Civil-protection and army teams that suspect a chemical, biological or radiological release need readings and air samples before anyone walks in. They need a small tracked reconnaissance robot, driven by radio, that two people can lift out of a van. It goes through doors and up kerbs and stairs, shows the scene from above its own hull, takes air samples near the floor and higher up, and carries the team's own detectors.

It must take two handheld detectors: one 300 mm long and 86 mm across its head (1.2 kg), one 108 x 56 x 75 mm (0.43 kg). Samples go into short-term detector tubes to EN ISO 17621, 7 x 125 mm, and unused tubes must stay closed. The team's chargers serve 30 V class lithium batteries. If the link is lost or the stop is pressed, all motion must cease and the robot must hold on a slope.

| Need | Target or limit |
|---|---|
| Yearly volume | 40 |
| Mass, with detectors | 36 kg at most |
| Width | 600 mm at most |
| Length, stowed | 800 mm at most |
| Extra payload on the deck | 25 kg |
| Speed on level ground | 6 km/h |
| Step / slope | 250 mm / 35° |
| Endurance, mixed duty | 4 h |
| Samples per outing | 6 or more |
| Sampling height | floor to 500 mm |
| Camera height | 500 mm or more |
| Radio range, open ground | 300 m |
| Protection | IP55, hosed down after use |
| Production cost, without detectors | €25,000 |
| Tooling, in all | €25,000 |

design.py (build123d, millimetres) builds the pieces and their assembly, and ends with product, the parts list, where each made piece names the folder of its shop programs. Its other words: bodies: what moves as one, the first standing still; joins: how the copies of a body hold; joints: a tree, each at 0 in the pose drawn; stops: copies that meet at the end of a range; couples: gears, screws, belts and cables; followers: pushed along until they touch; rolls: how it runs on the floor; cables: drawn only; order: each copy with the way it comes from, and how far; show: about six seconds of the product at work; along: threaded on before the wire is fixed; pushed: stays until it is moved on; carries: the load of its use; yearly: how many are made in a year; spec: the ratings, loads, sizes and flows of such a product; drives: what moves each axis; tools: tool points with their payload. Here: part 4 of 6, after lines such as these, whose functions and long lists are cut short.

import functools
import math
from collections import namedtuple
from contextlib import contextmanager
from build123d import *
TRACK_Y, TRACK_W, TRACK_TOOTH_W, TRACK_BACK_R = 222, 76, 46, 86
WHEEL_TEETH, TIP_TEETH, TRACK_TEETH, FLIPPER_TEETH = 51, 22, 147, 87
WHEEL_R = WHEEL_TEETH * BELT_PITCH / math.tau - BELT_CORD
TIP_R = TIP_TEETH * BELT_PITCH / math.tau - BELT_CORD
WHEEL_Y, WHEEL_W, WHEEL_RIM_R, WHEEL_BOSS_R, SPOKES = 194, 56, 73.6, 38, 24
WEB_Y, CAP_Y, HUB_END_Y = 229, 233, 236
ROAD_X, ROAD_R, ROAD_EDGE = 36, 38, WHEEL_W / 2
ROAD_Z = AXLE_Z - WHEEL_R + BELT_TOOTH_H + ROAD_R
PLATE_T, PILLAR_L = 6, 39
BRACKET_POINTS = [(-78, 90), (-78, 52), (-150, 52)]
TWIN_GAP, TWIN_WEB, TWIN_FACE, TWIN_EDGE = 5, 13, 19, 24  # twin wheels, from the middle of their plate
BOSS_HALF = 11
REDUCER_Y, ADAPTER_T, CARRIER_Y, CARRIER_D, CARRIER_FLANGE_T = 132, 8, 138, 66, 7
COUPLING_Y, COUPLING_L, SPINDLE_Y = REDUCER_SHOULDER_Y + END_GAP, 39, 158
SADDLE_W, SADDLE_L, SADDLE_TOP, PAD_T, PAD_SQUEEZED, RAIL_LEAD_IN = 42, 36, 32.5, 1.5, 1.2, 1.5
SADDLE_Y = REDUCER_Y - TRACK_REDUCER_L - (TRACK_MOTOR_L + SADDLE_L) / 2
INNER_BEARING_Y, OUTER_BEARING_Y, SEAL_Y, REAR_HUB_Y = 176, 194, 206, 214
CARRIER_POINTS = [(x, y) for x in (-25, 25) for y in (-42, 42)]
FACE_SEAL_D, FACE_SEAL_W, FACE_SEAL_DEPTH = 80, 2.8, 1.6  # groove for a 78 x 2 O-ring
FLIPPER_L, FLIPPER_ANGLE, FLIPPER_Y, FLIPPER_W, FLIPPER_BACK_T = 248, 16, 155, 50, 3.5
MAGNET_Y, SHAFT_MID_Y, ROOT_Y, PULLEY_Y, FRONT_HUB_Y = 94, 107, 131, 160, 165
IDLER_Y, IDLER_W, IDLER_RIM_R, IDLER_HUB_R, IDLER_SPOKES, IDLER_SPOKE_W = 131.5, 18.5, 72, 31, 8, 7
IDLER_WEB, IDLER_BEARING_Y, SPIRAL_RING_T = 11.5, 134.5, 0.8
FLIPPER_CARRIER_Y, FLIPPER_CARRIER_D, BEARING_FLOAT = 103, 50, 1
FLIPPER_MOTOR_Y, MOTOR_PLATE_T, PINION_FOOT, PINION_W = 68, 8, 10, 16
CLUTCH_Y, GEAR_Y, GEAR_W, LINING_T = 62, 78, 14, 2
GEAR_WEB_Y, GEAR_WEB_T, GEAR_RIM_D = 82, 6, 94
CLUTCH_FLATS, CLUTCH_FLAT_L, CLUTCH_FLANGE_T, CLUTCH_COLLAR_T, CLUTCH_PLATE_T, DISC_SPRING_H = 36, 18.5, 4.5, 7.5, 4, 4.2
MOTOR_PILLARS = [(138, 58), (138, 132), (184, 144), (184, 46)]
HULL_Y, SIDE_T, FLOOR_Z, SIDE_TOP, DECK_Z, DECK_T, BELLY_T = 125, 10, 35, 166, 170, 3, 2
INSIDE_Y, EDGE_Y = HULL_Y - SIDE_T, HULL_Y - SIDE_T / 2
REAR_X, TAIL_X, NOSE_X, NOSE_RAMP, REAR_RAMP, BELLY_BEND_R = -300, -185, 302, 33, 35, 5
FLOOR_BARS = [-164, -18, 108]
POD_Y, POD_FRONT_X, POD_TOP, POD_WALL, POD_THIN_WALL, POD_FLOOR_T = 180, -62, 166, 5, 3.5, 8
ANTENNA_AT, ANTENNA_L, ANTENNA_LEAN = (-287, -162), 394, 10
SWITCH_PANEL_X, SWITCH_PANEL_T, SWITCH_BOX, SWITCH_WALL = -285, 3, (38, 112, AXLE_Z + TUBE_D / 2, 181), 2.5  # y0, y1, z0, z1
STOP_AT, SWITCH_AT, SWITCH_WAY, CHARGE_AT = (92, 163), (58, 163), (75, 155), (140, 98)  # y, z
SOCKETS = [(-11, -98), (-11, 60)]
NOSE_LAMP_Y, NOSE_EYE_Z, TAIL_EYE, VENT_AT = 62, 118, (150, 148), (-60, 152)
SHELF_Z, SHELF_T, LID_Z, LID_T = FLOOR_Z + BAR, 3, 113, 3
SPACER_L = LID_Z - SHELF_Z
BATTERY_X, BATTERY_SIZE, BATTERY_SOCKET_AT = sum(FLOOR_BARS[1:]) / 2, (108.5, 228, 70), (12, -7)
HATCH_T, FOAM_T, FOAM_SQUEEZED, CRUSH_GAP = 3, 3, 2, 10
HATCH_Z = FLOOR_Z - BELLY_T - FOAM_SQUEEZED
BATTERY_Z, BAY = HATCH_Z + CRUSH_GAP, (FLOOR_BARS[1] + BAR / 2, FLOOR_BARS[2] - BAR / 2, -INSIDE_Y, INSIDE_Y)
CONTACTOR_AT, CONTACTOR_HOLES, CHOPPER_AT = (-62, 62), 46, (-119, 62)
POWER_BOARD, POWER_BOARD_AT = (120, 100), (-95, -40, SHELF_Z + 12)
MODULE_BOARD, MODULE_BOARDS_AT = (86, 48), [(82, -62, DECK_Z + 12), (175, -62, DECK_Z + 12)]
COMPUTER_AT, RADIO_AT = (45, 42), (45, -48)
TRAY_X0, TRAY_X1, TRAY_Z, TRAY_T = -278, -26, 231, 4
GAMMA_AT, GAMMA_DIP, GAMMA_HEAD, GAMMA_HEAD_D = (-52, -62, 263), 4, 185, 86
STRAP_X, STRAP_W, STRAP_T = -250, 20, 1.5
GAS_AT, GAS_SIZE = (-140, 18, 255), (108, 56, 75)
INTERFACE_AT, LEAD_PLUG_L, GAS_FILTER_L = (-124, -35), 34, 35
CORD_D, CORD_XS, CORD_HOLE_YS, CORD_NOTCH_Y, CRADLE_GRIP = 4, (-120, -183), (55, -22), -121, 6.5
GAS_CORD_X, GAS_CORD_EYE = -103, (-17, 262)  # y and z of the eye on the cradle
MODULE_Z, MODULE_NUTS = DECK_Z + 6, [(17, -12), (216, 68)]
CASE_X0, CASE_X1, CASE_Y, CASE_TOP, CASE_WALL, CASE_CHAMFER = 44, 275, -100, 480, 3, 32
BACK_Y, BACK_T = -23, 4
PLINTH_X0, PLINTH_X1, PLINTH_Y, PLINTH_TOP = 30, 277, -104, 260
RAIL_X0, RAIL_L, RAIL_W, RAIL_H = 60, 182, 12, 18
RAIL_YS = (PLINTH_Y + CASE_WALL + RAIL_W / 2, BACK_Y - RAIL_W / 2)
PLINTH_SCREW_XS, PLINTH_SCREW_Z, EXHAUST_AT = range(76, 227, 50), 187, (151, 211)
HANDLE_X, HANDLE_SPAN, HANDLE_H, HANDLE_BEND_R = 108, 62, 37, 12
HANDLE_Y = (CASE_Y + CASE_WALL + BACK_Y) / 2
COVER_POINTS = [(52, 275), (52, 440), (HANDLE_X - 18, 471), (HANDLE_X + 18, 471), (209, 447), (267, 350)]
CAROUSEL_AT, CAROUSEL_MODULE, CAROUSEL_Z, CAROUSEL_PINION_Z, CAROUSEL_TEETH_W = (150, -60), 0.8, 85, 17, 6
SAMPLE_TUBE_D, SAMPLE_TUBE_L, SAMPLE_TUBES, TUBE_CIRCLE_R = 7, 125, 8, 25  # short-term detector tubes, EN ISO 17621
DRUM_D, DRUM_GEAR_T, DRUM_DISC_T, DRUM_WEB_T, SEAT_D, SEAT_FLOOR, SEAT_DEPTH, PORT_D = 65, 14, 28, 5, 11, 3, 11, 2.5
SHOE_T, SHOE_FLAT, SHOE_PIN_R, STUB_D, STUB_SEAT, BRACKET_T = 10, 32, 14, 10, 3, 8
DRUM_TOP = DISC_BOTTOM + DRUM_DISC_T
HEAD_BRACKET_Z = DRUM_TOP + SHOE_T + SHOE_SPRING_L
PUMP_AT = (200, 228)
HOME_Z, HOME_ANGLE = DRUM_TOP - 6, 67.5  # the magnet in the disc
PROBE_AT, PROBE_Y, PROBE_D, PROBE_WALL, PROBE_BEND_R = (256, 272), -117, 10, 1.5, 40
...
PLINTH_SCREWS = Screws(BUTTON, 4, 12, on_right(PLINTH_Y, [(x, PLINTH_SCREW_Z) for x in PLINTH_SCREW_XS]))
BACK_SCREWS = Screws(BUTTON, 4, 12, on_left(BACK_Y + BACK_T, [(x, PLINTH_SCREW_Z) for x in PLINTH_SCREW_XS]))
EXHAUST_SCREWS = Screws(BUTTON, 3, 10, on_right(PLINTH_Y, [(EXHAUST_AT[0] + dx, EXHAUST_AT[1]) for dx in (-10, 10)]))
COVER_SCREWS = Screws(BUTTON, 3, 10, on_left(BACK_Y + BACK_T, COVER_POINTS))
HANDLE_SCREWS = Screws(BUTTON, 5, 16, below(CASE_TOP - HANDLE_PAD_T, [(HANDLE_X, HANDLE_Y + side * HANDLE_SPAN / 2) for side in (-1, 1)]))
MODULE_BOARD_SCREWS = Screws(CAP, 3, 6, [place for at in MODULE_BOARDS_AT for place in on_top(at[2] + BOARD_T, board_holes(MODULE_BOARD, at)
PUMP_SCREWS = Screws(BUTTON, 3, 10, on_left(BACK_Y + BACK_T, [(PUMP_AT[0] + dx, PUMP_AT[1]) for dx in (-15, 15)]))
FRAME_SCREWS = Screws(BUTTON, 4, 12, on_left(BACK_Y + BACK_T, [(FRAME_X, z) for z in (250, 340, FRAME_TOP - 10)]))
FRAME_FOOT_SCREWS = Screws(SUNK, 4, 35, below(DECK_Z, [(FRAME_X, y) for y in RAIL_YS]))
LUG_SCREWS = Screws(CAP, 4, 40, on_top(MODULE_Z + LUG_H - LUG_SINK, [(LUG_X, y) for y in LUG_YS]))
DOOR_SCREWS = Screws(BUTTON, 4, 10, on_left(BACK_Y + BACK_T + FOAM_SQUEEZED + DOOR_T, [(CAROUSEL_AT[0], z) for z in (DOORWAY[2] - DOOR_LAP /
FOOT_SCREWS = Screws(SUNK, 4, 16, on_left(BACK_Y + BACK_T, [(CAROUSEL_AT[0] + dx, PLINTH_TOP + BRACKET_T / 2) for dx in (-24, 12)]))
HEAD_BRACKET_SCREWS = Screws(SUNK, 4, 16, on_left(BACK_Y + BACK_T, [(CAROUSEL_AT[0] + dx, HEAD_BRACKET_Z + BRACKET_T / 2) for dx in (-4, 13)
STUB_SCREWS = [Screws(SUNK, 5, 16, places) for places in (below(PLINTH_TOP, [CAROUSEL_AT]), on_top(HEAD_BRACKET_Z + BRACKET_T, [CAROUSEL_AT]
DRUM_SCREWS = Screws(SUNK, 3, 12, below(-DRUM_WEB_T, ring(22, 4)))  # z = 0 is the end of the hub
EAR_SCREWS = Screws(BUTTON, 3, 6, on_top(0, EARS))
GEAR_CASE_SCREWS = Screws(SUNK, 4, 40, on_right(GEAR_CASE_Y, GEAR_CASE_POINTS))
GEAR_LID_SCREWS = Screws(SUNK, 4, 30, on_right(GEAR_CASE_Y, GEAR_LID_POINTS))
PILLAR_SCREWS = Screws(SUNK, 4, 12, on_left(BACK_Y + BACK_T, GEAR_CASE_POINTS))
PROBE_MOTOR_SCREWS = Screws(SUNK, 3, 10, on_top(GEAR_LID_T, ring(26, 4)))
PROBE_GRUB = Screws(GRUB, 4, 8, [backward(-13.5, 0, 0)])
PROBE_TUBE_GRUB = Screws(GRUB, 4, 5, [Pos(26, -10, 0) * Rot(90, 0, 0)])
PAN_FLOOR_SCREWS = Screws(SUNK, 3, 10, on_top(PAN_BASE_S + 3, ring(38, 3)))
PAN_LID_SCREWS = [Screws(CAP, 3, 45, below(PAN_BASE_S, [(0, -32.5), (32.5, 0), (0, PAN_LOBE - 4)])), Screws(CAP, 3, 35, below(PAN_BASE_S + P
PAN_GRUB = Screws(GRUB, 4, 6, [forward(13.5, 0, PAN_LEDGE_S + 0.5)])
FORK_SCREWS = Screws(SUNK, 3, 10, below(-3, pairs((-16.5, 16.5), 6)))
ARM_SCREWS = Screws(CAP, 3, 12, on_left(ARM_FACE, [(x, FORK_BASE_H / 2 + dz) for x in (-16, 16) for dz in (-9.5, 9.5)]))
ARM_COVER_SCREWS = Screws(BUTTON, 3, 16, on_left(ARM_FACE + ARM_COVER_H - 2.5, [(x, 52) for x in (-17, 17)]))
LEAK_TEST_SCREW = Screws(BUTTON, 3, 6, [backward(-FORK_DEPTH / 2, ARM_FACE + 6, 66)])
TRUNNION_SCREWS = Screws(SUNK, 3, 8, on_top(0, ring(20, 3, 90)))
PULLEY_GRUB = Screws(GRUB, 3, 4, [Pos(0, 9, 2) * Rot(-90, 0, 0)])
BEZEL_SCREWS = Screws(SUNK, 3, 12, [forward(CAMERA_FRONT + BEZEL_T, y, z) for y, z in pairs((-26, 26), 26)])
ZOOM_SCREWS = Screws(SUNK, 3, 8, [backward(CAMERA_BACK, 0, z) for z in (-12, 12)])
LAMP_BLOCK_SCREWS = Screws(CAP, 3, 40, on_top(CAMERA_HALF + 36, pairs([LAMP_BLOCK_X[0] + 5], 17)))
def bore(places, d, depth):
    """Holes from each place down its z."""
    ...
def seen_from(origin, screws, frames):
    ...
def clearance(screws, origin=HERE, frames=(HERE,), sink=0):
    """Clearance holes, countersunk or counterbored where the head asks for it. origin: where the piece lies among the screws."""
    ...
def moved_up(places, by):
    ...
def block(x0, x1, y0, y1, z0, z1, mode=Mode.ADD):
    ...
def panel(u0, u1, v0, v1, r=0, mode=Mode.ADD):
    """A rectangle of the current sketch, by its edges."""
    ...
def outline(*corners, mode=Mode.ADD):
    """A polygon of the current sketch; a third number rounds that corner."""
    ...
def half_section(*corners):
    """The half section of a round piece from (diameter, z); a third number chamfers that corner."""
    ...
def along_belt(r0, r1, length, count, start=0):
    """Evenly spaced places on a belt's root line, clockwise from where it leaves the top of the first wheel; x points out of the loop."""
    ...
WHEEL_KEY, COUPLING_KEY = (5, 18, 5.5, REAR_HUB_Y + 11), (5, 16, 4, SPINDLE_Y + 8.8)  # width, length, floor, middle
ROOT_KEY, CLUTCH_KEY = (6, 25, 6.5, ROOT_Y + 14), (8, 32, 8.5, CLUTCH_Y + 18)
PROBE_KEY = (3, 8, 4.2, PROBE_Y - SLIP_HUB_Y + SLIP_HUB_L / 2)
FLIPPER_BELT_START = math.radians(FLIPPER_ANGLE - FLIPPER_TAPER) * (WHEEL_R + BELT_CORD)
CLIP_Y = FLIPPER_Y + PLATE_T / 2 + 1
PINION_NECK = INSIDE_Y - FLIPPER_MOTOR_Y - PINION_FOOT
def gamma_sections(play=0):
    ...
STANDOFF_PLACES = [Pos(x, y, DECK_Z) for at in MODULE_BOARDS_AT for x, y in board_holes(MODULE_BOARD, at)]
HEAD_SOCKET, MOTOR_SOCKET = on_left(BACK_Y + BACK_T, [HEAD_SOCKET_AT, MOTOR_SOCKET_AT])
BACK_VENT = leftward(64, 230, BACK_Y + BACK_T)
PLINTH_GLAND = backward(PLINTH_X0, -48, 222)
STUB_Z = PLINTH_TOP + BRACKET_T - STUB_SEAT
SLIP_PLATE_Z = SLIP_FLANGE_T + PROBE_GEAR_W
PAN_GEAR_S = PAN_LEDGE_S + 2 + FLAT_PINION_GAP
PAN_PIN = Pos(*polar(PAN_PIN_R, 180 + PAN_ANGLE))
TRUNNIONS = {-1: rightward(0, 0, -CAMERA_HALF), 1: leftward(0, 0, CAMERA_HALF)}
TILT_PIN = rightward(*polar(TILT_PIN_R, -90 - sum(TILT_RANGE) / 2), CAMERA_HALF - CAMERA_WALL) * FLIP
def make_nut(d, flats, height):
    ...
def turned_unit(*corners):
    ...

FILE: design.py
def make_battery():
    """Its contacts lie in a well in the top, and a pull strap lies under it."""
    with BuildPart() as piece:
        Box(*BATTERY_SIZE, align=ON_BASE)
        fillet(piece.edges().filter_by(Axis.Z), 6)
        with Locations((BATTERY_SOCKET_AT[0] - BATTERY_X, BATTERY_SOCKET_AT[1], BATTERY_SIZE[2])):
            Box(22.2, 12.2, 10, align=FROM_TOP, mode=Mode.SUBTRACT)
        block(-10, 10, -45, 45, -3, 0)
        block(-10, 10, -35, 35, -2, 0, Mode.SUBTRACT)
    return piece.part


def make_battery_socket():
    """The battery is pushed up onto it; z = 0 is the top of the lid."""
    with BuildPart() as piece:
        block(-11, 11, -6, 6, -LID_T - FOAM_SQUEEZED - 9, 12)
        chamfer(piece.edges().group_by(Axis.Z)[0], 1.5)
        block(-21, 21, -8, 8, 0, 2)
        clearance(BATTERY_SOCKET_SCREWS, Pos(*BATTERY_SOCKET_AT, LID_Z + LID_T))
    return piece.part


def make_battery_rest():
    with BuildPart() as piece:
        Box(90, 10, CRUSH_GAP, align=ON_BASE)
    return piece.part


def make_contactor():
    with BuildPart() as piece:
        Box(34, 34, 44, align=ON_BASE)
        fillet(piece.edges().filter_by(Axis.Z), 4)
        with BuildSketch():
            SlotCenterToCenter(CONTACTOR_HOLES, 11, rotation=90)
        extrude(amount=4)
        with Locations((0, -8, 44), (0, 8, 44)):  # terminals
            Cylinder(4.5, 8, align=ON_BASE)
        clearance(CONTACTOR_SCREWS, Pos(*CONTACTOR_AT, SHELF_Z + SHELF_T))
    return piece.part


def flanged_box(length, width, height, holes):
    with BuildPart() as piece:
        Box(length, width, height, align=ON_BASE)
        Box(length + 20, width, 2, align=ON_BASE)
        bore(on_top(2, holes), 3.4, 2)
    return piece.part


def make_computer():
    return flanged_box(90, 72, 26, [(-50, -18), (50, 18)])


def make_radio():
    return flanged_box(90, 56, 18, [(-50, -18), (50, 18)])


def make_interface_box():
    with BuildPart() as piece:
        Box(104, 132, 48, align=FROM_TOP)
        fillet(piece.edges().filter_by(Axis.Z), 6)
        Box(92, 158, 4, align=FROM_TOP)
        clearance(INTERFACE_SCREWS, Pos(*INTERFACE_AT, TRAY_Z - TRAY_T))
    return piece.part


def make_bullet():
    """A sealed camera or lamp with an M12 x 1.5 body."""
    return turned_unit((0, -22), (12, -22, 0.5), (12, 0), (18, 0), (18, 4, 1), (11, 4), (11, 3), (0, 3))


def make_vent():
    return turned_unit((0, -10), (12, -10, 0.5), (12, 0), (17, 0), (17, 6, 1.5), (0, 6))


def make_stop_button():
    return turned_unit((0, -32), (20, -32), (20, -7), (22, -6), (22, 0), (29, 0), (29, 8), (16, 8), (16, 14), (32, 14), (32, 23, 4), (0, 23))


def make_main_switch():
    with BuildPart() as piece:
        revolve(half_section((0, -32), (20, -32), (20, -7), (22, -6), (22, 0), (29, 0), (29, 8, 1), (0, 8)), Axis.Z)
        block(-12, 12, -3, 3, 8, 20)
    return piece.part


def make_socket():
    return turned_unit((0, -18), (16, -18, 0.5), (16, 0), (22, 0), (22, 4, 0.5), (15, 4), (15, 14, 0.5), (0, 14))


def make_charging_socket():
    """With its cap on."""
    return turned_unit((0, -14), (14, -14), (14, -6), (16, -5), (16, 0), (22, 0), (22, 3, 0.5), (19, 3), (19, 11, 1), (0, 11))


def make_plug():
    return turned_unit((15, 0), (20, 0, 0.5), (20, 20), (17, 20), (17, 23), (20, 23), (20, 26), (17, 26), (17, 29), (20, 29), (20, 32), (17, 32), (17, 42), (21, 42),
                       (21, 57, 1.5), (0, 57), (0, 10), (15, 10))


def make_motor_socket():
    return turned_unit((0, -14), (12, -14, 0.5), (12, 0), (17, 0), (17, 4, 0.5), (12, 4), (12, 13, 0.5), (0, 13))


def make_motor_plug():
    return turned_unit((12, 0), (15, 0, 0.5), (15, 14), (13, 14), (13, 16), (15, 16), (15, 32), (9, MOTOR_PLUG_L), (0, MOTOR_PLUG_L), (0, 9), (12, 9))


def make_cable_clip():
    """A cushioned P-clip on the back plate, round the upright head cable."""
    with BuildPart() as piece:
        with BuildSketch():
            with Locations((0, 4.5)):
                Circle(4.5)
            panel(-16, 0, 0, 1)
            with Locations((0, 4.5)):
                Circle(3, mode=Mode.SUBTRACT)
        extrude(amount=5, both=True)
        bore([leftward(-11, 0, 1)], CLEARANCE[4], 1)
    return piece.part


def make_home_switch():
    with BuildPart() as piece:
        block(CAROUSEL_AT[0] - 9, CAROUSEL_AT[0] + 9, BACK_Y - 2, BACK_Y, HOME_Z - 4, HOME_Z + 4)
    return piece.part


def make_gap_pad():
    with BuildPart() as piece:
        block(-SADDLE_W / 2, SADDLE_W / 2, SADDLE_TOP, SADDLE_TOP + PAD_T, 0, SADDLE_L)
    return piece.part


def make_gland():
    with BuildPart() as piece:
        revolve(half_section((6.5, -8), (12, -8), (12, 5.5), (16.7, 5.5), (16.7, 16), (15.5, 19), (12, 22), (6.5, 22)), Axis.Z)
        add(make_nut(12, 15, 3.5))
    return piece.part


def make_small_gland():
    with BuildPart() as piece:
        revolve(half_section((6.1, -6), (10, -6), (10, 5), (13.5, 5), (13.5, 14), (10, 18), (6.1, 18)), Axis.Z)
        add(make_nut(10, 13, 3.5))
    return piece.part


def make_grommet():
    return turned_unit((6.8, -6), (8.1, -6), (8.1, 0), (11, 0), (11, 1), (6.8, 1))


def make_barb():
    with BuildPart() as piece:
        revolve(half_section((2.2, -5), (5, -5), (5, 3), (3.2, 3), (3.2, 7), (3.9, 7), (2.9, 11), (2.2, 11)), Axis.Z)
        add(make_nut(5, 7, 3))
    return piece.part


def make_silencer():
    return turned_unit((0, -5), (5, -5), (5, 0), (7, 0), (7, 4.5, 1), (0, 4.5))


def make_sample_tube():
    """Both tips are broken off."""
    half = [(SAMPLE_TUBE_D, 6), (3.4, 0), (2.2, 0), (5, 6)]
    return turned_unit(*half, *[(d, SAMPLE_TUBE_L - z) for d, z in half[::-1]])


def make_tube_seal():
    return turned_unit((SAMPLE_TUBE_D - 0.6, -5), (SEAT_D + 0.1, -5, 0.4), (SEAT_D + 0.1, 0), (13, 0), (13, 1), (9, 1), (SAMPLE_TUBE_D - 0.6, -1))


def make_thumb_screw():
    return turned_unit((0, -DOOR_SCREWS.length), (4, -DOOR_SCREWS.length, 0.4), (4, 0), (8, 0), (8, 6), (16, 6, 0.4), (16, 9.5, 0.4), (0, 9.5))


def make_dowel(d, length):
    return turned_unit((0, 0), (d, 0, 0.1 * d), (d, length, 0.1 * d), (0, length))


def make_grease_plug():
    with BuildPart() as piece:
        revolve(half_section((0, -6), (10, -6, 0.5), (10, 0, 0.3), (0, 0)), Axis.Z)
        with BuildSketch():
            RegularPolygon(2.5, 6, major_radius=False)
        extrude(amount=-3, mode=Mode.SUBTRACT)
    return piece.part


def make_pump():
    with BuildPart() as piece:
        Box(46, 30, 26, align=ON_BASE)
        with Locations((0, 0, 26)):
            Cylinder(13.5, 30, align=ON_BASE)
        with Locations(*[backward(-23, y, 5) for y in (-8, 8)]):
            Cylinder(2.2, 9, align=ON_BASE)
        bore(seen_from(rightward(*PUMP_AT, BACK_Y), PUMP_SCREWS, [HERE]), 3, PUMP_SCREWS.length + 2)
    return piece.part


def make_antenna_socket():
    return turned_unit((0, -14), (12, -14, 0.5), (12, 0), (18, 0), (18, 4), (13, 4), (13, 12), (15, 12), (15, 18), (13, 18), (13, 22), (15, 22), (15, 32), (11, 32), (11, 42, 0.5), (0, 42))


def make_antenna():
    """A TNC nut, a knuckle and the whip."""
    with BuildPart() as piece:
        revolve(half_section((11, 0), (23, 0, 2), (23, 9), (21, 10), (21, 12), (23, 13), (23, 22, 3), (0, 22), (0, 10), (11, 10)), Axis.Z)
        with Locations(Pos(0, 0, 20) * Rot(0, ANTENNA_LEAN, 0)):
            add(turned_unit((0, -3), (12, -3), (12, 8), (15, 12), (15, 62), (13, 68), (13, 250), (11, 300), (7, ANTENNA_L - 3), (4, ANTENNA_L), (0, ANTENNA_L)))
    return piece.part


def make_gamma_detector():
    """Its plug end lies on x = 0."""
    with BuildPart() as piece:
        with BuildSketch(Plane.YZ.offset(-GAMMA_HEAD)):
            Circle(41)
        with BuildSketch(Plane.YZ.offset(-135)):
            RectangleRounded(66, 40, 9)
        loft()
        extrude(gamma_sections().moved(Pos(-135, 0, 0)), amount=119)
        with Locations(backward(-GAMMA_HEAD, 0, 0)):
            Cylinder(38, 98, align=ON_BASE)
    return piece.part


def make_gamma_boot():
    ribs = [corner for z in (8, 18, 28, 38, 48) for corner in ((86, z), (83, z + 1.5), (86, z + 3))]
    return turned_unit((76, 0), (84, 0, 1), (86, 4), *ribs, (86, 60), (80, 62), (80, 70), (86, 72), (86, 95), (76, 104), (50, 111), (0, 113), (0, 98), (76, 98))


def make_gamma_cap():
    with BuildPart() as piece:
        extrude(gamma_sections(1.5), amount=-16)
        chamfer(piece.edges().group_by(Axis.X)[-1], 3)
        with Locations(forward(0, -10, -9)):
            Cylinder(6, 3, align=ON_BASE)
        with Locations(GAMMA_PORT):
            Cylinder(4, 7, align=ON_BASE)
    return piece.part


def make_gamma_panel():
    with BuildPart() as piece:
        block(-126, -24, -22, 22, 20, 21)
        block(-120, -82, -16, 16, 20.5, 21, Mode.SUBTRACT)  # display
        with Locations(*[(x, y, 21) for x in (-70, -54, -38) for y in (-11, 11)]):
            Box(11, 14, 1, align=ON_BASE)
    return piece.part


def make_lead_plug():
    return turned_unit((8, 0), (11, 0), (11, 12), (9, 13), (9, 18), (11, 19), (11, 30), (6, LEAD_PLUG_L), (0, LEAD_PLUG_L), (0, 8), (8, 8))


def make_gas_detector():
    length, width, height = GAS_SIZE
    with BuildPart() as piece:
        Box(length, width, height, align=ON_BASE)
        fillet(piece.edges(), 8)
        for x0, x1 in ((-42, -30), (-24, 14), (22, 40)):  # windows in the boot
            block(x0, x1, -width / 2, 3 - width / 2, 16, height - 9, Mode.SUBTRACT)
        for z0, z1 in ((12, 44), (58, 68)):
            block(length / 2 - 3, length / 2, -16, 18, z0, z1, Mode.SUBTRACT)
        with Locations(*[(length / 2 - 5, 4 - width / 2, z) for z in range(16, 50, 8)]):  # grip ribs
            Box(11, 9, 4)
        with BuildSketch(Plane.XY.offset(height - 4)):  # corner bumper and belt clip
            panel(-49, -38, -20, 20, 4)
            panel(-26, 12, -9, 9, 4)
        extrude(amount=7)
        with Locations(GAS_INLET * Pos(0, 0, -1)):  # inlet filter
            Cylinder(8, GAS_FILTER_L + 1, align=ON_BASE)
    return piece.part


def make_gas_display():
    with BuildPart() as piece:
        block(-23.5, 13.5, 1 - GAS_SIZE[1] / 2, 3 - GAS_SIZE[1] / 2, 17, GAS_SIZE[2] - 10)
    return piece.part


def make_gas_port():
    with BuildPart() as piece:
        block(GAS_SIZE[0] / 2 - 3, GAS_SIZE[0] / 2, -15.5, 17.5, 12.5, 43.5)
        with Locations(GAS_PORT):
            Cylinder(4, 7, align=ON_BASE)
    return piece.part


def lashing(x, hook, hole_y, *bends):
    """Shock cord from the (y, z) of its notch or eye over the tops of the detectors to its hole, knotted at both ends. A bend is the (y, z, radius) of an edge that it presses on."""
    lie, knots = CORD_D / 2 - 0.3, [(y, z - TRAY_T - 0.8 * CORD_D) for y, z in (hook, (hole_y, TRAY_Z))]
    rounds = [(*knots[0], 0), (hook[0] + CORD_D, hook[1], CORD_D), *[(y, z, r + lie) for y, z, r in bends], (*knots[1], 0)]
    normals = [math.degrees(math.atan2(b[1] - a[1], b[0] - a[0]) + math.acos((a[2] - b[2]) / math.dist(a[:2], b[:2]))) for a, b in zip(rounds, rounds[1:])]
    with BuildPart() as piece:
        with BuildLine(Plane.YZ.offset(x)):
            for a, b, normal in zip(rounds, rounds[1:], normals):
                Line(polar(a[2], normal, a), polar(b[2], normal, b))
            for edge, before, after in zip(rounds[1:], normals, normals[1:]):
                ThreePointArc(*[polar(edge[2], angle, edge) for angle in (before, (before + after) / 2, after)])
        with BuildSketch(Plane.XY.offset(knots[0][1])):
            with Locations((x, hook[0])):
                Circle(CORD_D / 2)
        sweep()
        with Locations(*[(x, *knot) for knot in knots]):
            Sphere(CORD_D)
    return piece.part


def gamma_edge(k, side):
    return GAMMA_AT[1] + side * 24, GAMMA_AT[2] + 11 + (GAMMA_AT[0] - CORD_XS[k]) * math.tan(math.radians(GAMMA_DIP)), 9


GAS_EDGES = [(GAS_AT[1] + side * (GAS_SIZE[1] / 2 - 8), GAS_AT[2] + GAS_SIZE[2] - 8, 8) for side in (-1, 1)]


def make_long_cord():
    return lashing(CORD_XS[0], (CORD_NOTCH_Y, TRAY_Z), CORD_HOLE_YS[0], gamma_edge(0, -1), *GAS_EDGES)


def make_short_cord():
    return lashing(CORD_XS[1], (CORD_NOTCH_Y, TRAY_Z), CORD_HOLE_YS[1], gamma_edge(1, -1), gamma_edge(1, 1))


def make_gas_cord():
    return lashing(GAS_CORD_X, GAS_CORD_EYE, CORD_HOLE_YS[0], *GAS_EDGES)


def make_gamma_strap():
    """Cinched round the detector's head and through the tray."""
    y, z, r = GAMMA_AT[1], GAMMA_AT[2] + (GAMMA_AT[0] - STRAP_X) * math.tan(math.radians(GAMMA_DIP)), GAMMA_HEAD_D / 2
    with BuildPart() as piece:
        with BuildSketch(Plane.YZ.offset(STRAP_X)):
            for t, mode in ((STRAP_T, Mode.ADD), (0, Mode.SUBTRACT)):
                low, high = TRAY_Z - TRAY_T - t, z + r + t - 0.3
                outline((y - r - t, low, t + 0.1), (y + r + t, low, t + 0.1), (y + r + t, high, r + t - 0.1), (y - r - t, high, r + t - 0.1), mode=mode)
        extrude(amount=STRAP_W / 2, both=True)
    return piece.part


def make_zoom_camera():
    with BuildPart() as piece:
        block(CAMERA_BACK + CAMERA_WALL, 12, -17, 17, -19, 19)
        with Locations(forward(12, 0, 0)):
            Cylinder(15, 17, align=ON_BASE)
        bore([forward(29, 0, 0)], 20, 2)
        bore(ZOOM_SCREWS.places, 3, ZOOM_SCREWS.length + 2)
    return piece.part


def make_lamp():
    return turned_unit((0, -24), (28, -24, 0.5), (28, 0), (33, 0), (33, 4, 1), (22, 4), (22, 2), (0, 2))


def make_lamp_lens():
    return turned_unit((0, 2), (22, 2), (22, 4), (12, 5.2), (0, 5.5))


def make_pyrometer():
    return turned_unit((0, -22), (12, -22, 0.5), (12, 0), (18, 0), (18, 5), (15, 5), (15, 20), (17, 20), (17, 28, 0.5), (10, 28), (10, 22), (0, 22))


def make_window():
    return turned_unit((0, 0), (32, 0), (32, 2), (0, 2))


# ---------------------------------------------------------------- where each copy lies, in the order of assembly
# Every screw and nut is set with threadlocker, which also seals the threads that pass a wall. The fixed joints of hull, pods, switch box,
# sampler, column and camera head are bedded in flange sealant. Neither is drawn or listed as a join

PLACES, BODIES, JOINS, SCREW_SIZES, GROUPS = {}, {"hull": []}, [], {}, [[]]


def direction(frame, way):
    return [round(v, 6) for v in (frame * Pos(*way)).position - frame.position]


def copy_of(piece, body, place):
    PLACES.setdefault(piece, []).append(place)
    name = f"{piece}-{len(PLACES[piece])}"
    BODIES.setdefault(body, []).append(name)
    return name


def step(names, frame, way, travel):
    GROUPS[-1].append({"put": names, "from": direction(frame, way), "travel": travel} if GROUPS[-1] else {"put": names})


def put(piece, body, place=HERE, way=UP, travel=60, **joins):
    """One copy, brought in from its own direction way; press=, glue= or clamp= name the copy that it is joined to."""
    name = copy_of(piece, body, place)
    step([name], place, way, travel)
    JOINS.extend([name, other, kind] for kind, other in joins.items())
    return name


def put_all(piece, body, places, way=UP, travel=60, **joins):
    names = [copy_of(piece, body, place) for place in places]
    step(names, places[0], way, travel)
    JOINS.extend([name, other, kind] for name in names for kind, other in joins.items())
    return names


def put_unit(first, second, way=UP, travel=60):
    """The fixed and the moving part of a bought unit, each as (piece, body, place)."""
    names = [copy_of(*part) for part in (first, second)]
    step(names, first[2], way, travel)
    return names


def put_bearing(size, place, inner_body, outer_body, way=UP, travel=60):
    return put_unit((f"Bearing {size} inner", inner_body, place), (f"Bearing {size} outer", outer_body, place), way, travel)


def put_belt(piece, body, place):
    name = copy_of(piece, body, place)
    GROUPS[-1].append({"put": [name], "in_place": "wound"})  # endless: it goes on sideways with its last wheel, the tensioner slack
    return name


def put_in_place(piece, how, **joins):
    """A cord or bead on the hull; tie= or glue= list the copies that it is joined to."""
    name = copy_of(piece, "hull", HERE)
    GROUPS[-1].append({"put": [name], "in_place": how})
    JOINS.extend([name, other, kind] for kind, others in joins.items() for other in others)


def pressed(names, other):
    JOINS.extend([name, other, "press"] for name in names)


def screw_name(kind, d, length):
    return {CAP: "Cap screw", BUTTON: "Button screw", SUNK: "Countersunk screw", GRUB: "Set screw"}[kind] + f" M{d}x{length}"


def fasten(screws, body, frame=HERE):
    SCREW_SIZES[screw_name(*screws[:3])] = screws[:3]
    ways = {}
    for place in moved(frame, screws.places):
        ways.setdefault(tuple(direction(place, UP)), []).append(place)
    return [name for places in ways.values() for name in put_all(screw_name(*screws[:3]), body, places, UP, screws.length + 2)]


def on_side(screws, side):
    return screws._replace(places=[place for place in screws.places if place.position.Y * side > 0])


@contextmanager
def aside(name, frame, way, travel):
    """What is put inside this block is built on the bench, and then brought in as one."""
    GROUPS.append([])
    yield
    steps = GROUPS.pop()
    GROUPS[-1].append({"group": name, "steps": steps})
    placed = {"from": direction(frame, way), "travel": travel} if any("put" in earlier for earlier in GROUPS[-1]) else {}
    GROUPS[-1].append({"put": ["@" + name], **placed})


def at(frame, z):
    return frame * Pos(0, 0, z)


def in_mesh(line, gear_angle, gear_teeth, pinion_teeth):
    """The turn of a pinion that lies at the angle line from its gear."""
    return Rot(0, 0, line + 180 + 180 / pinion_teeth - (gear_angle - line) * gear_teeth / pinion_teeth)


COPY = {}  # the copies that joints, couples and drives name


def fit_flipper_carrier(name, side):
    """The left bearing locates the shaft. The right one is pressed on the shaft first, and its carrier slides over it."""
    axle = outward(FLIPPER, side)
    if side < 0:
        inner, _ = put_bearing("6004", at(axle, SHAFT_MID_Y), "flippers", "hull", UP, 140)
    with aside(f"{name} flipper carrier", axle, UP, 140):
        carrier = put("Flipper carrier", "hull", at(outward(FRONT_AXLE, side), FLIPPER_CARRIER_Y))
        if side > 0:
            put("Shim 36x42", "hull", at(axle, SHAFT_MID_Y + 12), DOWN)
            inner, _ = put_bearing("6004", at(axle, SHAFT_MID_Y), "flippers", "hull", DOWN)
            put("Circlip 42", "hull", at(axle, SHAFT_MID_Y - 1.8), DOWN)
        put("Shaft seal 25", "hull", at(axle, HULL_Y - 2), press=carrier)
        put("O-ring 46x2", "hull", at(axle, HULL_Y - 4.65), DOWN)
    pressed([inner], "Flipper shaft-1")
    fasten(FLIPPER_CARRIER_SCREWS, "hull", outward(FRONT_AXLE, side))


def fit_flipper_drive():
    shaft = outward(FLIPPER, 1)
    inner, outer = put_bearing("6805", at(FLIPPER_MOTOR, PINION_FOOT + PINION_NECK), "flipper pinion", "hull", DOWN)
    pressed([outer], "Side plate left-1")
    with aside("flipper shaft", HERE, RIGHT, 140):
        put("Flipper shaft", "flippers", FLIPPER)
        put("Key 8x7x32", "flippers", at(shaft, CLUTCH_KEY[3]), LEFT)
        with aside("clutch", shaft, UP, 190):
            put("Clutch hub", "flippers", at(shaft, CLUTCH_Y))
            put("Clutch lining", "flippers", at(shaft, GEAR_WEB_Y + GEAR_WEB_T), DOWN, glue="Flipper gear-1")
            put("Flipper gear", "flippers", at(outward(FRONT_AXLE, 1), GEAR_Y), DOWN)
            put("Clutch lining", "flippers", at(shaft, GEAR_WEB_Y - LINING_T), DOWN, glue="Flipper gear-1")
            plate = at(shaft, GEAR_WEB_Y - LINING_T - CLUTCH_PLATE_T)
            put("Clutch plate", "flippers", plate, DOWN)
            put("Disc spring", "flippers", at(plate, -DISC_SPRING_H), DOWN)
            put("Slotted nut M40", "flippers", at(plate, -DISC_SPRING_H - 9), DOWN)
        fasten(CLUTCH_GRUB, "flippers", shaft)
        put("Magnet ring", "flippers", at(FLIPPER, MAGNET_Y), UP, 150, glue="Flipper shaft-1")
    put("Flipper pinion", "flipper pinion", at(FLIPPER_MOTOR, PINION_FOOT), DOWN, glue=inner)
    put_all("Pillar", "hull", on_right(INSIDE_Y, MOTOR_PILLARS))
    with aside("flipper gearmotor", HERE, RIGHT, 60):
        put("Motor plate", "hull", FLIPPER_MOTOR)
        COPY["flipper motor"] = put_unit(("Flipper motor", "hull", FLIPPER_MOTOR), ("Flipper motor shaft", "flipper pinion", FLIPPER_MOTOR), DOWN)
        fasten(REDUCER_SCREWS, "hull", FLIPPER_MOTOR)
    fasten(MOTOR_PLATE_SCREWS, "hull")


def put_bullet(piece, place, wall):
    put(piece, "hull", place)
    put("Panel nut M12", "hull", at(place, -wall - 3), DOWN, 24)


def saddle_places(side):
    return [at(outward(REAR_AXLE, side), SADDLE_Y) * Rot(0, 0, turn) for turn in (0, 180)]


def build_hull():
    left_plate = put("Side plate left", "hull")
    fit_flipper_carrier("left", 1)
    with aside("cross tube", HERE, RIGHT, 60):
        tube = put("Cross tube", "hull", REAR_AXLE, glue=left_plate)
        for side in SIDES.values():
            put_all("Heat rail", "hull", saddle_places(side), UP, 110, glue=tube)
    put("Tail plate", "hull", HERE, RIGHT)
    put("Nose bar", "hull", HERE, RIGHT)
    put_all("Floor bar", "hull", [Pos(x, 0, FLOOR_Z) for x in FLOOR_BARS], RIGHT)
    fasten(on_side(SIDE_SCREWS, 1), "hull")
    fit_flipper_drive()
    with aside("right side", HERE, RIGHT, 150):
        put("Side plate right", "hull", glue="Cross tube-1")
        put("Read head", "hull", HERE, LEFT)
        fasten(READ_HEAD_SCREWS, "hull")
        put("Motor driver", "hull", FLIPPER_DRIVER)
        fasten(DRIVER_SCREWS, "hull", FLIPPER_DRIVER)
        fasten(EARTH_SCREWS, "hull")
    fasten(on_side(SIDE_SCREWS, -1), "hull")
    fit_flipper_carrier("right", -1)
    with aside("belly", HERE, (math.sqrt(0.5), 0, -math.sqrt(0.5)), 80):
        put("Belly", "hull")
        for y, piece in ((0, "Driving camera"), (-NOSE_LAMP_Y, "Driving lamp"), (NOSE_LAMP_Y, "Driving lamp")):
            put_bullet(piece, forward(NOSE_X + BELLY_T, y, NOSE_EYE_Z), BELLY_T)
    fasten(BELLY_SCREWS, "hull")
    fasten(NOSE_SCREWS, "hull")


POD_FITTINGS = {-1: [("Antenna socket", Pos(*ANTENNA_AT, POD_TOP))],
                1: [("Charging socket", backward(REAR_X, *CHARGE_AT)), ("Driving camera", backward(REAR_X, *TAIL_EYE))]}


def fit_track_drive(name, side):
    """Pod, spindle and gearmotor are built and wired as one unit. As it goes on, the motor's saddles slide in between the cross tube's rails."""
    axle, body = outward(REAR_AXLE, side), f"{name} drive wheel"
    with aside(f"{name} pod", axle, UP, 130):
        tub = put(f"Pod {name}", "hull")
        put_all("Clinch nut M5", "hull", moved(axle, below(POD_Y - POD_FLOOR_T, CARRIER_POINTS)), press=tub)
        # The sockets and the camera are screwed in and wired while the pod lies open on the bench; their leads plug in behind the side plate's window
        for piece, place in POD_FITTINGS[side]:
            put(piece, "hull", place, UP, 24)
        put("Motor driver", "hull", POD_DRIVERS[side])
        fasten(DRIVER_SCREWS, "hull", POD_DRIVERS[side])
        put("O-ring 78x2", "hull", at(axle, POD_Y - FACE_SEAL_DEPTH / 2))
        with aside(f"{name} carrier", axle, UP, 60):
            carrier = put("Axle carrier", "hull", at(axle, CARRIER_Y))
            with aside(f"{name} spindle", axle, DOWN, 110):
                shaft = put("Wheel shaft", body, at(axle, SPINDLE_Y))
                first = put_bearing("6003", at(axle, INNER_BEARING_Y), body, "hull", DOWN)
                second = put_bearing("6003", at(axle, OUTER_BEARING_Y), body, "hull")
                put("Key 5x5x16", body, at(axle, COUPLING_KEY[3]), LEFT)
                put("Coupling", body, at(axle, COUPLING_Y), DOWN, glue=shaft)
            pressed([first[0], second[0]], shaft)
            pressed([first[1], second[1]], carrier)
            put("Circlip 35", "hull", at(axle, INNER_BEARING_Y - 1.55), DOWN)
            put("Rear seal sleeve", body, at(axle, OUTER_BEARING_Y + 10), glue=shaft)  # retaining compound drives the sleeve and seals its bore
            put("Shaft seal 22", "hull", at(axle, SEAL_Y), press=carrier)
        put_all("Washer M5", "hull", moved(axle, moved_up(CARRIER_SCREWS.places, -1)))
        fasten(CARRIER_SCREWS, "hull", axle)  # left slack and dry, and tightened between the spokes once the draw screw has tensioned the track
        face = at(axle, REDUCER_Y)
        with aside(f"{name} gearmotor", axle, DOWN, 60):
            put("Motor adapter", "hull", face)
            COPY[f"{name} motor"] = put_unit(("Track motor", "hull", face), ("Track motor shaft", body, face), DOWN)
            fasten(REDUCER_SCREWS, "hull", face)
            for place in saddle_places(side):
                saddle = put("Motor saddle", "hull", place, LEFT, 30, glue=COPY[f"{name} motor"][0])
                put("Gap pad", "hull", place, LEFT, 30, glue=saddle)
        put_all("Sealing washer M4", "hull", moved(axle, moved_up(ADAPTER_SCREWS.places, -1)))
        fasten(ADAPTER_SCREWS, "hull", axle)
    fasten(on_side(POD_SCREWS, side), "hull")
    put("Key 5x5x18", body, at(axle, WHEEL_KEY[3]), LEFT, 20)
    put("Rear hub", body, at(axle, REAR_HUB_Y))


def fit_switches():
    with aside("switch box", HERE, BACK, 130):
        box = put("Switch box", "hull")
        put_all("Insert M3", "hull", moved_up(SWITCH_PANEL_SCREWS.places, -SWITCH_PANEL_T), press=box)
        put_all("Insert M4", "hull", moved_up(SWITCH_BOX_SCREWS.places, -SIDE_T), press=box)
    fasten(SWITCH_BOX_SCREWS, "hull")
    with aside("switch panel", HERE, BACK, 60):  # wired on the bench; its plugs go through to the power board
        put("Switch panel", "hull")
        for piece, where in (("Stop button", STOP_AT), ("Main switch", SWITCH_AT)):
            place = backward(SWITCH_PANEL_X, *where)
            put(piece, "hull", place)
            put("Ring nut M22", "hull", at(place, -SWITCH_PANEL_T - 3), DOWN, 40)
    fasten(SWITCH_PANEL_SCREWS, "hull")


def fit_battery():
    put("Battery", "hull", Pos(BATTERY_X, 0, BATTERY_Z), DOWN, 100)
    with aside("battery hatch", HERE, DOWN, 30):
        hatch = put("Battery hatch", "hull")
        put("Hatch gasket", "hull", glue=hatch)
        put_all("Battery rest", "hull", on_top(HATCH_Z, pairs([BATTERY_X], INSIDE_Y - 9)), glue=hatch)
    fasten(HATCH_SCREWS, "hull")

def fit_electrics():
    with aside("shelf", HERE, UP, 140):
        shelf = put("Shelf", "hull")
        put_all("Standoff", "hull", on_top(SHELF_Z, board_holes(POWER_BOARD, POWER_BOARD_AT)), DOWN, press=shelf)
        put("Power board", "hull", Pos(*POWER_BOARD_AT))
        fasten(POWER_BOARD_SCREWS, "hull")
        put("Contactor", "hull", Pos(*CONTACTOR_AT, SHELF_Z + SHELF_T))
        fasten(CONTACTOR_SCREWS, "hull")
        put("Brake chopper", "hull", CHOPPER)
        fasten(DRIVER_SCREWS, "hull", CHOPPER)
    fasten(SHELF_SCREWS, "hull")
    put("Vent", "hull", backward(TAIL_X, *VENT_AT), UP, 12)
    fit_switches()
    put_all("Spacer", "hull", moved_up(LID_SCREWS.places, -LID_T - SPACER_L), UP, 130)
    with aside("battery lid", HERE, UP, 70):
        lid = put("Battery lid", "hull")
        put("Battery pad", "hull", Pos(BATTERY_X, 0, LID_Z - FOAM_T), DOWN, glue=lid)
        put("Battery socket", "hull", Pos(*BATTERY_SOCKET_AT, LID_Z + LID_T))
        fasten(BATTERY_SOCKET_SCREWS, "hull")
        put("Computer", "hull", Pos(*COMPUTER_AT, LID_Z + LID_T))
        put("Radio", "hull", Pos(*RADIO_AT, LID_Z + LID_T))
        fasten(BOX_SCREWS, "hull")
    fasten(LID_SCREWS, "hull")
    with aside("deck", HERE, UP, 60):
        deck = put("Deck", "hull")
        put_all("Clinch nut", "hull", below(DECK_Z - DECK_T, MODULE_NUTS), press=deck)  # the sheet flows into their groove, like the standoffs'
        put_all("Module socket", "hull", on_top(DECK_Z, SOCKETS))
        put_all("Panel nut M16", "hull", below(DECK_Z - DECK_T, SOCKETS))
        put("Deck gasket", "hull", HERE, DOWN, glue=deck)
    fasten(DECK_SCREWS, "hull")


def fit_sleeved_wheel(group, wheel, body, place, way):
    """The sleeve is pressed into a turned wheel and bonded into a sintered one."""
    with aside(group, place, way, 60):
        name = put(wheel, body, place)
        put("Wheel sleeve", body, place, DOWN, **{"press" if wheel == "Road wheel" else "glue": name})
    return name


def fit_twin_wheel(name, wheel, frame, holder, turn=HERE):
    """Two wheels on a live axle, either side of a plate. The boss's nut lies under the wheel that one screw frees."""
    with aside(f"{name} boss", frame, UP, 40):
        boss = put("Wheel boss", holder, frame * ABOUT)
        first = put_bearing("688", at(frame, -BOSS_HALF), name, holder, DOWN)
        put("Boss spacer", name, at(frame, 5 - BOSS_HALF))
        second = put_bearing("688", at(frame, BOSS_HALF - 5), name, holder)
    pressed([first[1], second[1]], boss)
    put("Slotted nut M20", holder, at(frame * ABOUT, PLATE_T / 2))
    with aside(f"{name} axle", frame, UP, 60):
        put("Twin axle", name, frame)
        fasten(TWIN_HEAD_SCREW, name, frame)  # a key in it holds the axle while the other screw is tightened
        COPY[name] = fit_sleeved_wheel(f"{name}, first", wheel, name, frame * turn, DOWN)
    fit_sleeved_wheel(f"{name}, second", wheel, name, frame * turn * ABOUT, UP)
    put("Wide washer M4", name, at(frame, -TWIN_FACE - 2), DOWN)
    fasten(TWIN_SCREW, name, frame)


def fit_flipper(name, side):
    shaft, axle, plate, body = outward(FLIPPER, side), outward(FRONT_AXLE, side), at(FLIPPER, -side * FLIPPER_Y), f"{name} front wheel"
    put("Front seal sleeve", "flippers", at(shaft, SHAFT_MID_Y + 12), UP, 130, glue="Flipper shaft-1")  # retaining compound drives the sleeve and seals its bore
    for turn in (0, 180):
        put("Key 6x6x25", "flippers", at(shaft, ROOT_KEY[3]) * Rot(0, 0, turn), LEFT, 20)
    with aside(f"{name} flipper", shaft, UP, 130):
        put("Flipper plate", "flippers", plate)
        root = put("Flipper root", "flippers", at(shaft, ROOT_Y), DOWN)
        fasten(ROOT_SCREWS, "flippers", shaft)
        idler, rings = f"{name} idler", at(axle, IDLER_BEARING_Y - SPIRAL_RING_T - 0.05)
        with aside(idler, axle, DOWN, 40):
            COPY[idler] = put("Flipper idler", idler, at(axle, IDLER_Y))
            inner, outer = put_bearing("6807", at(axle, IDLER_BEARING_Y), "flippers", idler, DOWN)
            put("Spiral ring 47", idler, rings, DOWN)
        pressed([outer], COPY[idler])
        pressed([inner], root)
        put("Spiral ring 35", "flippers", rings, DOWN)
        strip = outward(plate * STRIP, side)
        for face in (strip, strip * ABOUT):
            put("Guide strip", "flippers", at(face, PLATE_T / 2))
        fasten(STRIP_SCREWS, "flippers", strip)
        put_all("Nut M3", "flippers", moved(strip * ABOUT, STRIP_SCREWS.places))
        tooth = max(along_belt(WHEEL_R, TIP_R, FLIPPER_L, FLIPPER_TEETH, FLIPPER_BELT_START), key=lambda place: place.position.X)
        tip = plate * Pos(FLIPPER_L, 0) * Rot(0, 0, tooth.orientation.Z - 90)
        fit_twin_wheel(f"{name} tip wheel", "Tip wheel", outward(tip, side), "flippers")
    put("Circlip 20", "flippers", at(shaft, CLIP_Y + 0.05), UP, 90)
    with aside(f"{name} front hub", axle, UP, 90):
        hub = put("Front hub", body, at(axle, FRONT_HUB_Y))
        first = put_bearing("6903", at(axle, FRONT_HUB_Y), "flippers", body, DOWN)
        put("Hub spacer", "flippers", at(axle, FRONT_HUB_Y + 7), UP, 80)
        second = put_bearing("6903", at(axle, HUB_END_Y - 7), "flippers", body)
        COPY[f"{name} pulley"] = put("Flipper pulley", body, at(axle, PULLEY_Y), DOWN)
        fasten(PULLEY_SCREWS, body, axle)
    pressed([first[1], second[1]], hub)
    put("Front end washer", "flippers", at(axle, HUB_END_Y))
    fasten(FRONT_END_SCREW, "flippers", axle)
    COPY[f"{name} flipper belt"] = put_belt("Flipper belt", "flippers", plate)


def fit_track(name, side):
    for axle, body in ((outward(REAR_AXLE, side), f"{name} drive wheel"), (outward(FRONT_AXLE, side), f"{name} front wheel")):
        COPY[body] = put("Main wheel", body, at(axle, WHEEL_Y), UP, 70)
        put("Hub cap", body, at(axle, CAP_Y))
        fasten(WHEEL_SCREWS, body, axle)
    put("Rear end washer", f"{name} drive wheel", at(outward(REAR_AXLE, side), HUB_END_Y))
    fasten(REAR_END_SCREW, f"{name} drive wheel", outward(REAR_AXLE, side))
    put(f"Track slide {name}", "hull")
    fasten(on_side(SLIDE_SCREWS, side), "hull")
    put_all("Pillar", "hull", [outward(rightward(x, z, side * POD_Y), side) for x, z in BRACKET_POINTS])
    with aside(f"{name} road bracket", HERE, (0, side, 0), 80):
        put("Road bracket", "hull", rightward(0, 0, side * TRACK_Y))
        fit_twin_wheel(f"{name} road wheel", "Road wheel", outward(rightward(ROAD_X, ROAD_Z, side * TRACK_Y), -side), "hull")
    put_all("Washer M6", "hull", moved_up(on_side(BRACKET_SCREWS, side).places, -1.6))
    fasten(on_side(BRACKET_SCREWS, side), "hull")
    COPY[f"{name} track"] = put_belt("Track", "hull", at(REAR_AXLE, -side * TRACK_Y))
    draw = on_side(DRAW_SCREWS, side)
    put_all("Sealing washer M6", "hull", moved_up(draw.places, -1))
    fasten(draw, "hull")


def fit_shoe(name, face):
    with aside(name, HERE, UP, 200):
        put("Seal shoe", "hull", face * FLIP)
        put("Hose barb", "hull", face * FLIP * SHOE_PORT)


def fit_drum_end(piece, face, thickness):
    """Returns the seals that grip the tubes."""
    with aside(piece.lower(), face, DOWN, 40):
        end = put(piece, "carousel", face)
        seals = put_all("Tube seal", "carousel", moved(face, on_top(thickness, STATIONS)), press=end)
        put_all("O-ring 3x1.5", "carousel", moved(face, on_top(0.5, STATIONS)), DOWN)
    fasten(DRUM_SCREWS, "carousel", at(face, thickness))
    return seals


def fit_carousel():
    with aside("carousel foot", HERE, RIGHT, 80):
        foot = put("Carousel foot", "hull")
        put("Dowel 4x16", "hull", Pos(*SHOE_PIN, PLINTH_TOP), press=foot)
        turn = in_mesh(180, 0, CAROUSEL_Z, CAROUSEL_PINION_Z)
        COPY["carousel motor"] = put_unit(("Flat motor", "hull", CAROUSEL_MOTOR), ("Flat motor shaft", "carousel pinion", CAROUSEL_MOTOR * turn), UP, 80)
        fasten(EAR_SCREWS, "hull", CAROUSEL_MOTOR)
        put("Carousel pinion", "carousel pinion", at(CAROUSEL_MOTOR, FLAT_PINION_GAP + 0.5) * turn, glue=COPY["carousel motor"][1])
        put("Carousel stub", "hull", at(CAROUSEL, STUB_Z))
        fasten(STUB_SCREWS[0], "hull")
    fasten(FOOT_SCREWS, "hull")
    put("Home switch", "hull", HERE, RIGHT, 10, glue="Back plate-1")
    fit_shoe("inlet shoe", DRUM_ENDS[0])
    with aside("carousel", HERE, UP, 200):
        put("Carousel hub", "carousel", at(DRUM_ENDS[0], DRUM_GEAR_T))
        seals = fit_drum_end("Carousel gear", DRUM_ENDS[0], DRUM_GEAR_T)
        tubes = put_all("Sample tube", "carousel", moved(DRUM_ENDS[0], on_top(SEAT_FLOOR, STATIONS)))
        JOINS.extend([tube, seal, "press"] for tube, seal in zip(tubes, seals))
        fit_drum_end("Carousel disc", DRUM_ENDS[1], DRUM_DISC_T)
        put("Home magnet", "carousel", at(HOME_MAGNET, -2.2), UP, 10, glue="Carousel disc-1")
    fit_shoe("outlet shoe", DRUM_ENDS[1])
    put("Shoe spring", "hull", at(CAROUSEL, DRUM_TOP + SHOE_T))
    with aside("carousel bracket", HERE, UP, 60):
        bracket = put("Carousel bracket", "hull")
        put("Dowel 4x30", "hull", Pos(*SHOE_PIN, HEAD_BRACKET_Z + BRACKET_T - 30), DOWN, press=bracket)
    fasten(STUB_SCREWS[1], "hull")
    fasten(HEAD_BRACKET_SCREWS, "hull")


def fit_probe():
    put_all("Probe pillar", "hull", on_right(BACK_Y, GEAR_CASE_POINTS), UP, 100)
    fasten(PILLAR_SCREWS, "hull")
    with aside("probe drive", HERE, RIGHT, 100):
        case = put("Gear case", "hull")
        put("Plain bush", "hull", leftward(*PROBE_AT, GEAR_CASE_Y + 6), press=case)
        put("Grease plug", "hull", rightward(*PROBE_MOTOR_AT, GEAR_CASE_Y))
        with aside("probe", HERE, RIGHT, 60):
            knuckle = put("Probe knuckle", "probe", PROBE)
            put("Probe shaft", "probe", PROBE, glue=knuckle)
            fasten(PROBE_GRUB, "probe", PROBE)
            put("O-ring 9x1.5", "probe", at(PROBE, PROBE_Y - GEAR_CASE_Y - 3), DOWN)
            put("Stop pin", "probe", PROBE * Pos(*polar(*PROBE_PIN), -PROBE_HALF - 3.5), DOWN, press=knuckle)
            tube = put("Probe tube", "probe", PROBE, FRONT, glue=knuckle)
            fasten(PROBE_TUBE_GRUB, "probe", PROBE)  # finger tight: it clocks the tube while the adhesive cures
            put("Ferrule", "probe", at(PROBE * PROBE_TIP, -NOZZLE_L - FERRULE_L), glue=tube)
            put("Nozzle", "probe", at(PROBE * PROBE_TIP, -NOZZLE_L))
        put("Key 3x3x8", "probe", at(PROBE, PROBE_KEY[3]), LEFT, 4)
        with aside("probe clutch", PROBE, DOWN, 40):  # set on the bench with a torque wrench
            put("Slip hub", "probe", SLIP_HUB)
            put("Probe gear", "probe", at(SLIP_HUB, SLIP_FLANGE_T))
            put("Slip plate", "probe", at(SLIP_HUB, SLIP_PLATE_Z))
            nut = at(SLIP_HUB, SLIP_PLATE_Z + SLIP_PLATE_T + SLIP_SPRING_H)
            put("Disc spring 40", "probe", nut * FLIP, DOWN)
            put("Thin nut M20", "probe", nut)
        with aside("probe gearmotor", HERE, LEFT, 40):
            lid = put("Gear lid", "hull")
            put("Plain bush", "hull", rightward(*PROBE_AT, GEAR_LID_Y), press=lid)
            turn = in_mesh(PROBE_MOTOR_ANGLE, PROBE_ANGLE, PROBE_GEAR_Z, PROBE_PINION_Z)
            COPY["probe motor"] = put_unit(("Probe motor", "hull", PROBE_MOTOR), ("Probe motor shaft", "probe pinion", PROBE_MOTOR * turn), DOWN)
            fasten(PROBE_MOTOR_SCREWS, "hull", PROBE_MOTOR)
            put("Probe pinion", "probe pinion", at(PROBE_MOTOR, 7.5) * turn, glue=COPY["probe motor"][1])
        fasten(GEAR_LID_SCREWS, "hull")
        put("Circlip 12", "probe", at(PROBE, PROBE_Y - GEAR_LID_Y - GEAR_LID_T - 1.15), DOWN)
        put("Hose barb", "probe", at(PROBE, PROBE_Y - PROBE_SHAFT_END_Y) * FLIP)
        put("Motor can", "hull", at(PROBE_MOTOR, -CAN_L), DOWN, 70)
    fasten(GEAR_CASE_SCREWS, "hull")


def fit_sampler():
    put_all("Rail", "hull", [Pos(RAIL_X0, y, MODULE_Z) for y in RAIL_YS])
    fasten(RAIL_SCREWS, "hull")
    put_all("Standoff", "hull", STANDOFF_PLACES, DOWN, press="Module plate-1")
    put_all("Module board", "hull", [Pos(*place) for place in MODULE_BOARDS_AT])
    fasten(MODULE_BOARD_SCREWS, "hull")
    with aside("sampler chassis", HERE, UP, 120):
        put("Back plate", "hull")
        put("Sampler frame", "hull", HERE, RIGHT)
        fasten(FRAME_SCREWS, "hull")
        fit_carousel()
        put("Pump", "hull", rightward(*PUMP_AT, BACK_Y))
        fasten(PUMP_SCREWS, "hull")
        put("Head socket", "hull", HEAD_SOCKET)  # both sockets come with their tails, which are plugged onto the mast's board before the plinth goes on
        put("Motor socket", "hull", MOTOR_SOCKET)
        put("Vent", "hull", BACK_VENT)
    fasten(BACK_SCREWS, "hull")
    fasten(FRAME_FOOT_SCREWS, "hull")
    with aside("plinth", HERE, RIGHT, 100):
        put("Plinth", "hull")
        exhaust = rightward(*EXHAUST_AT, PLINTH_Y + CASE_WALL)
        put("Exhaust block", "hull", exhaust, DOWN)
        fasten(EXHAUST_SCREWS, "hull")
        put("Silencer", "hull", exhaust)
        put("Hose barb", "hull", at(exhaust, -14) * FLIP)
        put("Gland", "hull", PLINTH_GLAND)
        put("Panel nut M12", "hull", at(PLINTH_GLAND, -CASE_WALL - 3), DOWN, 20)
    fasten(PLINTH_SCREWS, "hull")
    fasten(LUG_SCREWS, "hull")
    fit_probe()
    with aside("sampler cover", HERE, UP, 240):
        case = put("Sampler case", "hull")
        put_all("Insert M3", "hull", on_left(BACK_Y, COVER_POINTS), press=case)  # melted in
        put("Handle", "hull", Pos(HANDLE_X, HANDLE_Y, CASE_TOP))
        fasten(HANDLE_SCREWS, "hull")
    fasten(COVER_SCREWS, "hull")
    put_in_place("Sealant bead", "poured", glue=[case])
    with aside("sampler door", HERE, LEFT, 30):
        door = put("Sampler door", "hull")
        put("Door gasket", "hull", HERE, RIGHT, glue=door)
    put_all("Thumb screw", "hull", DOOR_SCREWS.places, UP, 14)


def fit_camera():
    case = put("Camera case", "camera", CAMERA)
    put("Stop pin", "camera", CAMERA * TILT_PIN, press=case)
    for side, piece in ((1, "Drive trunnion"), (-1, "Cable trunnion")):
        path = [[round(reach * v, 3) for v in direction(CAMERA, way)] for way, reach in (((0, -side, 0), 25), (FRONT, 60))]  # in by the front, out through the side
        GROUPS[-1].append({"put": [copy_of(piece, "camera", CAMERA * TRUNNIONS[side])], "path": path})
        fasten(TRUNNION_SCREWS, "camera", CAMERA * TRUNNIONS[side])
    put("Zoom camera", "camera", CAMERA, FRONT, 80)
    fasten(ZOOM_SCREWS, "camera", CAMERA)
    bezel = put("Bezel", "camera", CAMERA, FRONT)
    put("Window", "camera", CAMERA * forward(CAMERA_FRONT + BEZEL_T - 4, 0, 0), glue=bezel)
    fasten(BEZEL_SCREWS, "camera", CAMERA)
    put("Grommet", "camera", CAMERA * LAMP_WAY, press=case)
    holder = put("Lamp block", "camera", CAMERA)
    fasten(LAMP_BLOCK_SCREWS, "camera", CAMERA)
    lamp = CAMERA * forward(LAMP_BLOCK_X[1], *LAMP_AT)
    JOINS.append([put_unit(("Lamp", "camera", lamp), ("Lamp lens", "camera", lamp))[0], holder, "glue"])
    put("Pyrometer", "camera", CAMERA * forward(LAMP_BLOCK_X[1], *PYROMETER_AT), glue=holder)
    put("Port plug", "camera", CAMERA * forward(LAMP_BLOCK_X[1], *SPARE_PORT_AT), glue=holder)


def fit_fork_arm(name, frame, trunnion_copy):
    with aside(name, frame, LEFT, 40):
        arm = put("Fork arm", "fork", frame)
        inner, outer = put_bearing("6800", frame * leftward(0, TILT_Z, FORK_HALF), "camera", "fork")
        put("Shaft seal 12", "fork", frame * rightward(0, TILT_Z, FORK_HALF), press=arm)
    pressed([outer], arm)
    pressed([inner], trunnion_copy)
    fasten(ARM_SCREWS, "fork", frame)


def fit_fork():
    arms = FORK, FORK * Rot(0, 0, 180)
    put("Fork base", "fork", FORK)
    put("Pan axle", "fork", FORK, DOWN)
    fasten(FORK_SCREWS, "fork", FORK)
    fit_fork_arm("drive arm", arms[0], "Drive trunnion-1")
    with aside("camera", FORK, RIGHT, 40):
        fit_camera()
    fit_fork_arm("cable arm", arms[1], "Cable trunnion-1")
    motor, pulley = FORK * TILT_MOTOR, CAMERA * leftward(0, 0, ARM_FACE + 0.3)
    COPY["tilt motor"] = put_unit(("Flat motor", "fork", motor), ("Flat motor shaft", "tilt pinion", motor), UP, 80)
    fasten(EAR_SCREWS, "fork", motor)
    put("Tilt pinion", "tilt pinion", at(motor, FLAT_PINION_GAP + 0.1), glue=COPY["tilt motor"][1])
    put("Tilt pulley", "camera", pulley)
    fasten(PULLEY_GRUB, "camera", pulley)
    put_belt("Tilt belt", "fork", FORK * leftward(0, TILT_Z, ARM_FACE + 4.7) * Rot(0, 0, -90))
    for frame in arms:
        cover = put("Arm cover", "fork", frame, LEFT)
        fasten(ARM_COVER_SCREWS, "fork", frame)
        put_all("Insert M3", "fork", moved(frame, LEAK_TEST_SCREW.places), press=cover)
        fasten(LEAK_TEST_SCREW, "fork", frame)
    with aside("pan lid", MAST, DOWN, 60):
        lid = put("Pan lid", "mast", MAST)
        inner, outer = put_bearing("6802", at(MAST, PAN_BEARING_S), "fork", "mast")
        put("Shaft seal 18", "mast", at(MAST, PAN_BEARING_S + 5), press=lid)
    pressed([outer], lid)
    pressed([inner], "Pan axle-1")
    put("Pan stop ring", "pan stop ring", at(MAST, PAN_GEAR_S + 6), DOWN)
    with aside("pan gear", MAST, DOWN, 60):
        gear = put("Pan gear", "fork", at(MAST, PAN_GEAR_S))
        COPY["pan pin"] = put("Stop pin", "fork", at(MAST, PAN_GEAR_S) * PAN_PIN, press=gear)
    fasten(PAN_GRUB, "fork", MAST)
    inner, _ = put_bearing("6802", at(MAST, PAN_FOOT_S), "fork", "mast", DOWN)
    pressed([inner], "Pan axle-1")


def fit_head():
    """The fork comes with both bearings pressed on its axle, and the lower one slides into the socket."""
    put("Mast socket", "mast", at(MAST, SOCKET_S))
    housing = put("Pan housing", "mast", MAST)
    fasten(PAN_FLOOR_SCREWS, "mast", MAST)
    put("Motor cup", "mast", MAST * Pos(0, PAN_CENTRES, PAN_BASE_S), DOWN, glue=housing)
    motor = MAST * PAN_MOTOR
    turn = in_mesh(180, 90, PAN_GEAR_Z, PAN_PINION_Z)
    COPY["pan motor"] = put_unit(("Flat motor", "mast", motor), ("Flat motor shaft", "pan pinion", motor * turn), UP, 80)
    fasten(EAR_SCREWS, "mast", motor)
    put("Pan pinion", "pan pinion", at(motor, FLAT_PINION_GAP) * turn, glue=COPY["pan motor"][1])
    with aside("fork", MAST, UP, 60):
        fit_fork()
    for screws in PAN_LID_SCREWS:
        fasten(screws, "mast", MAST)
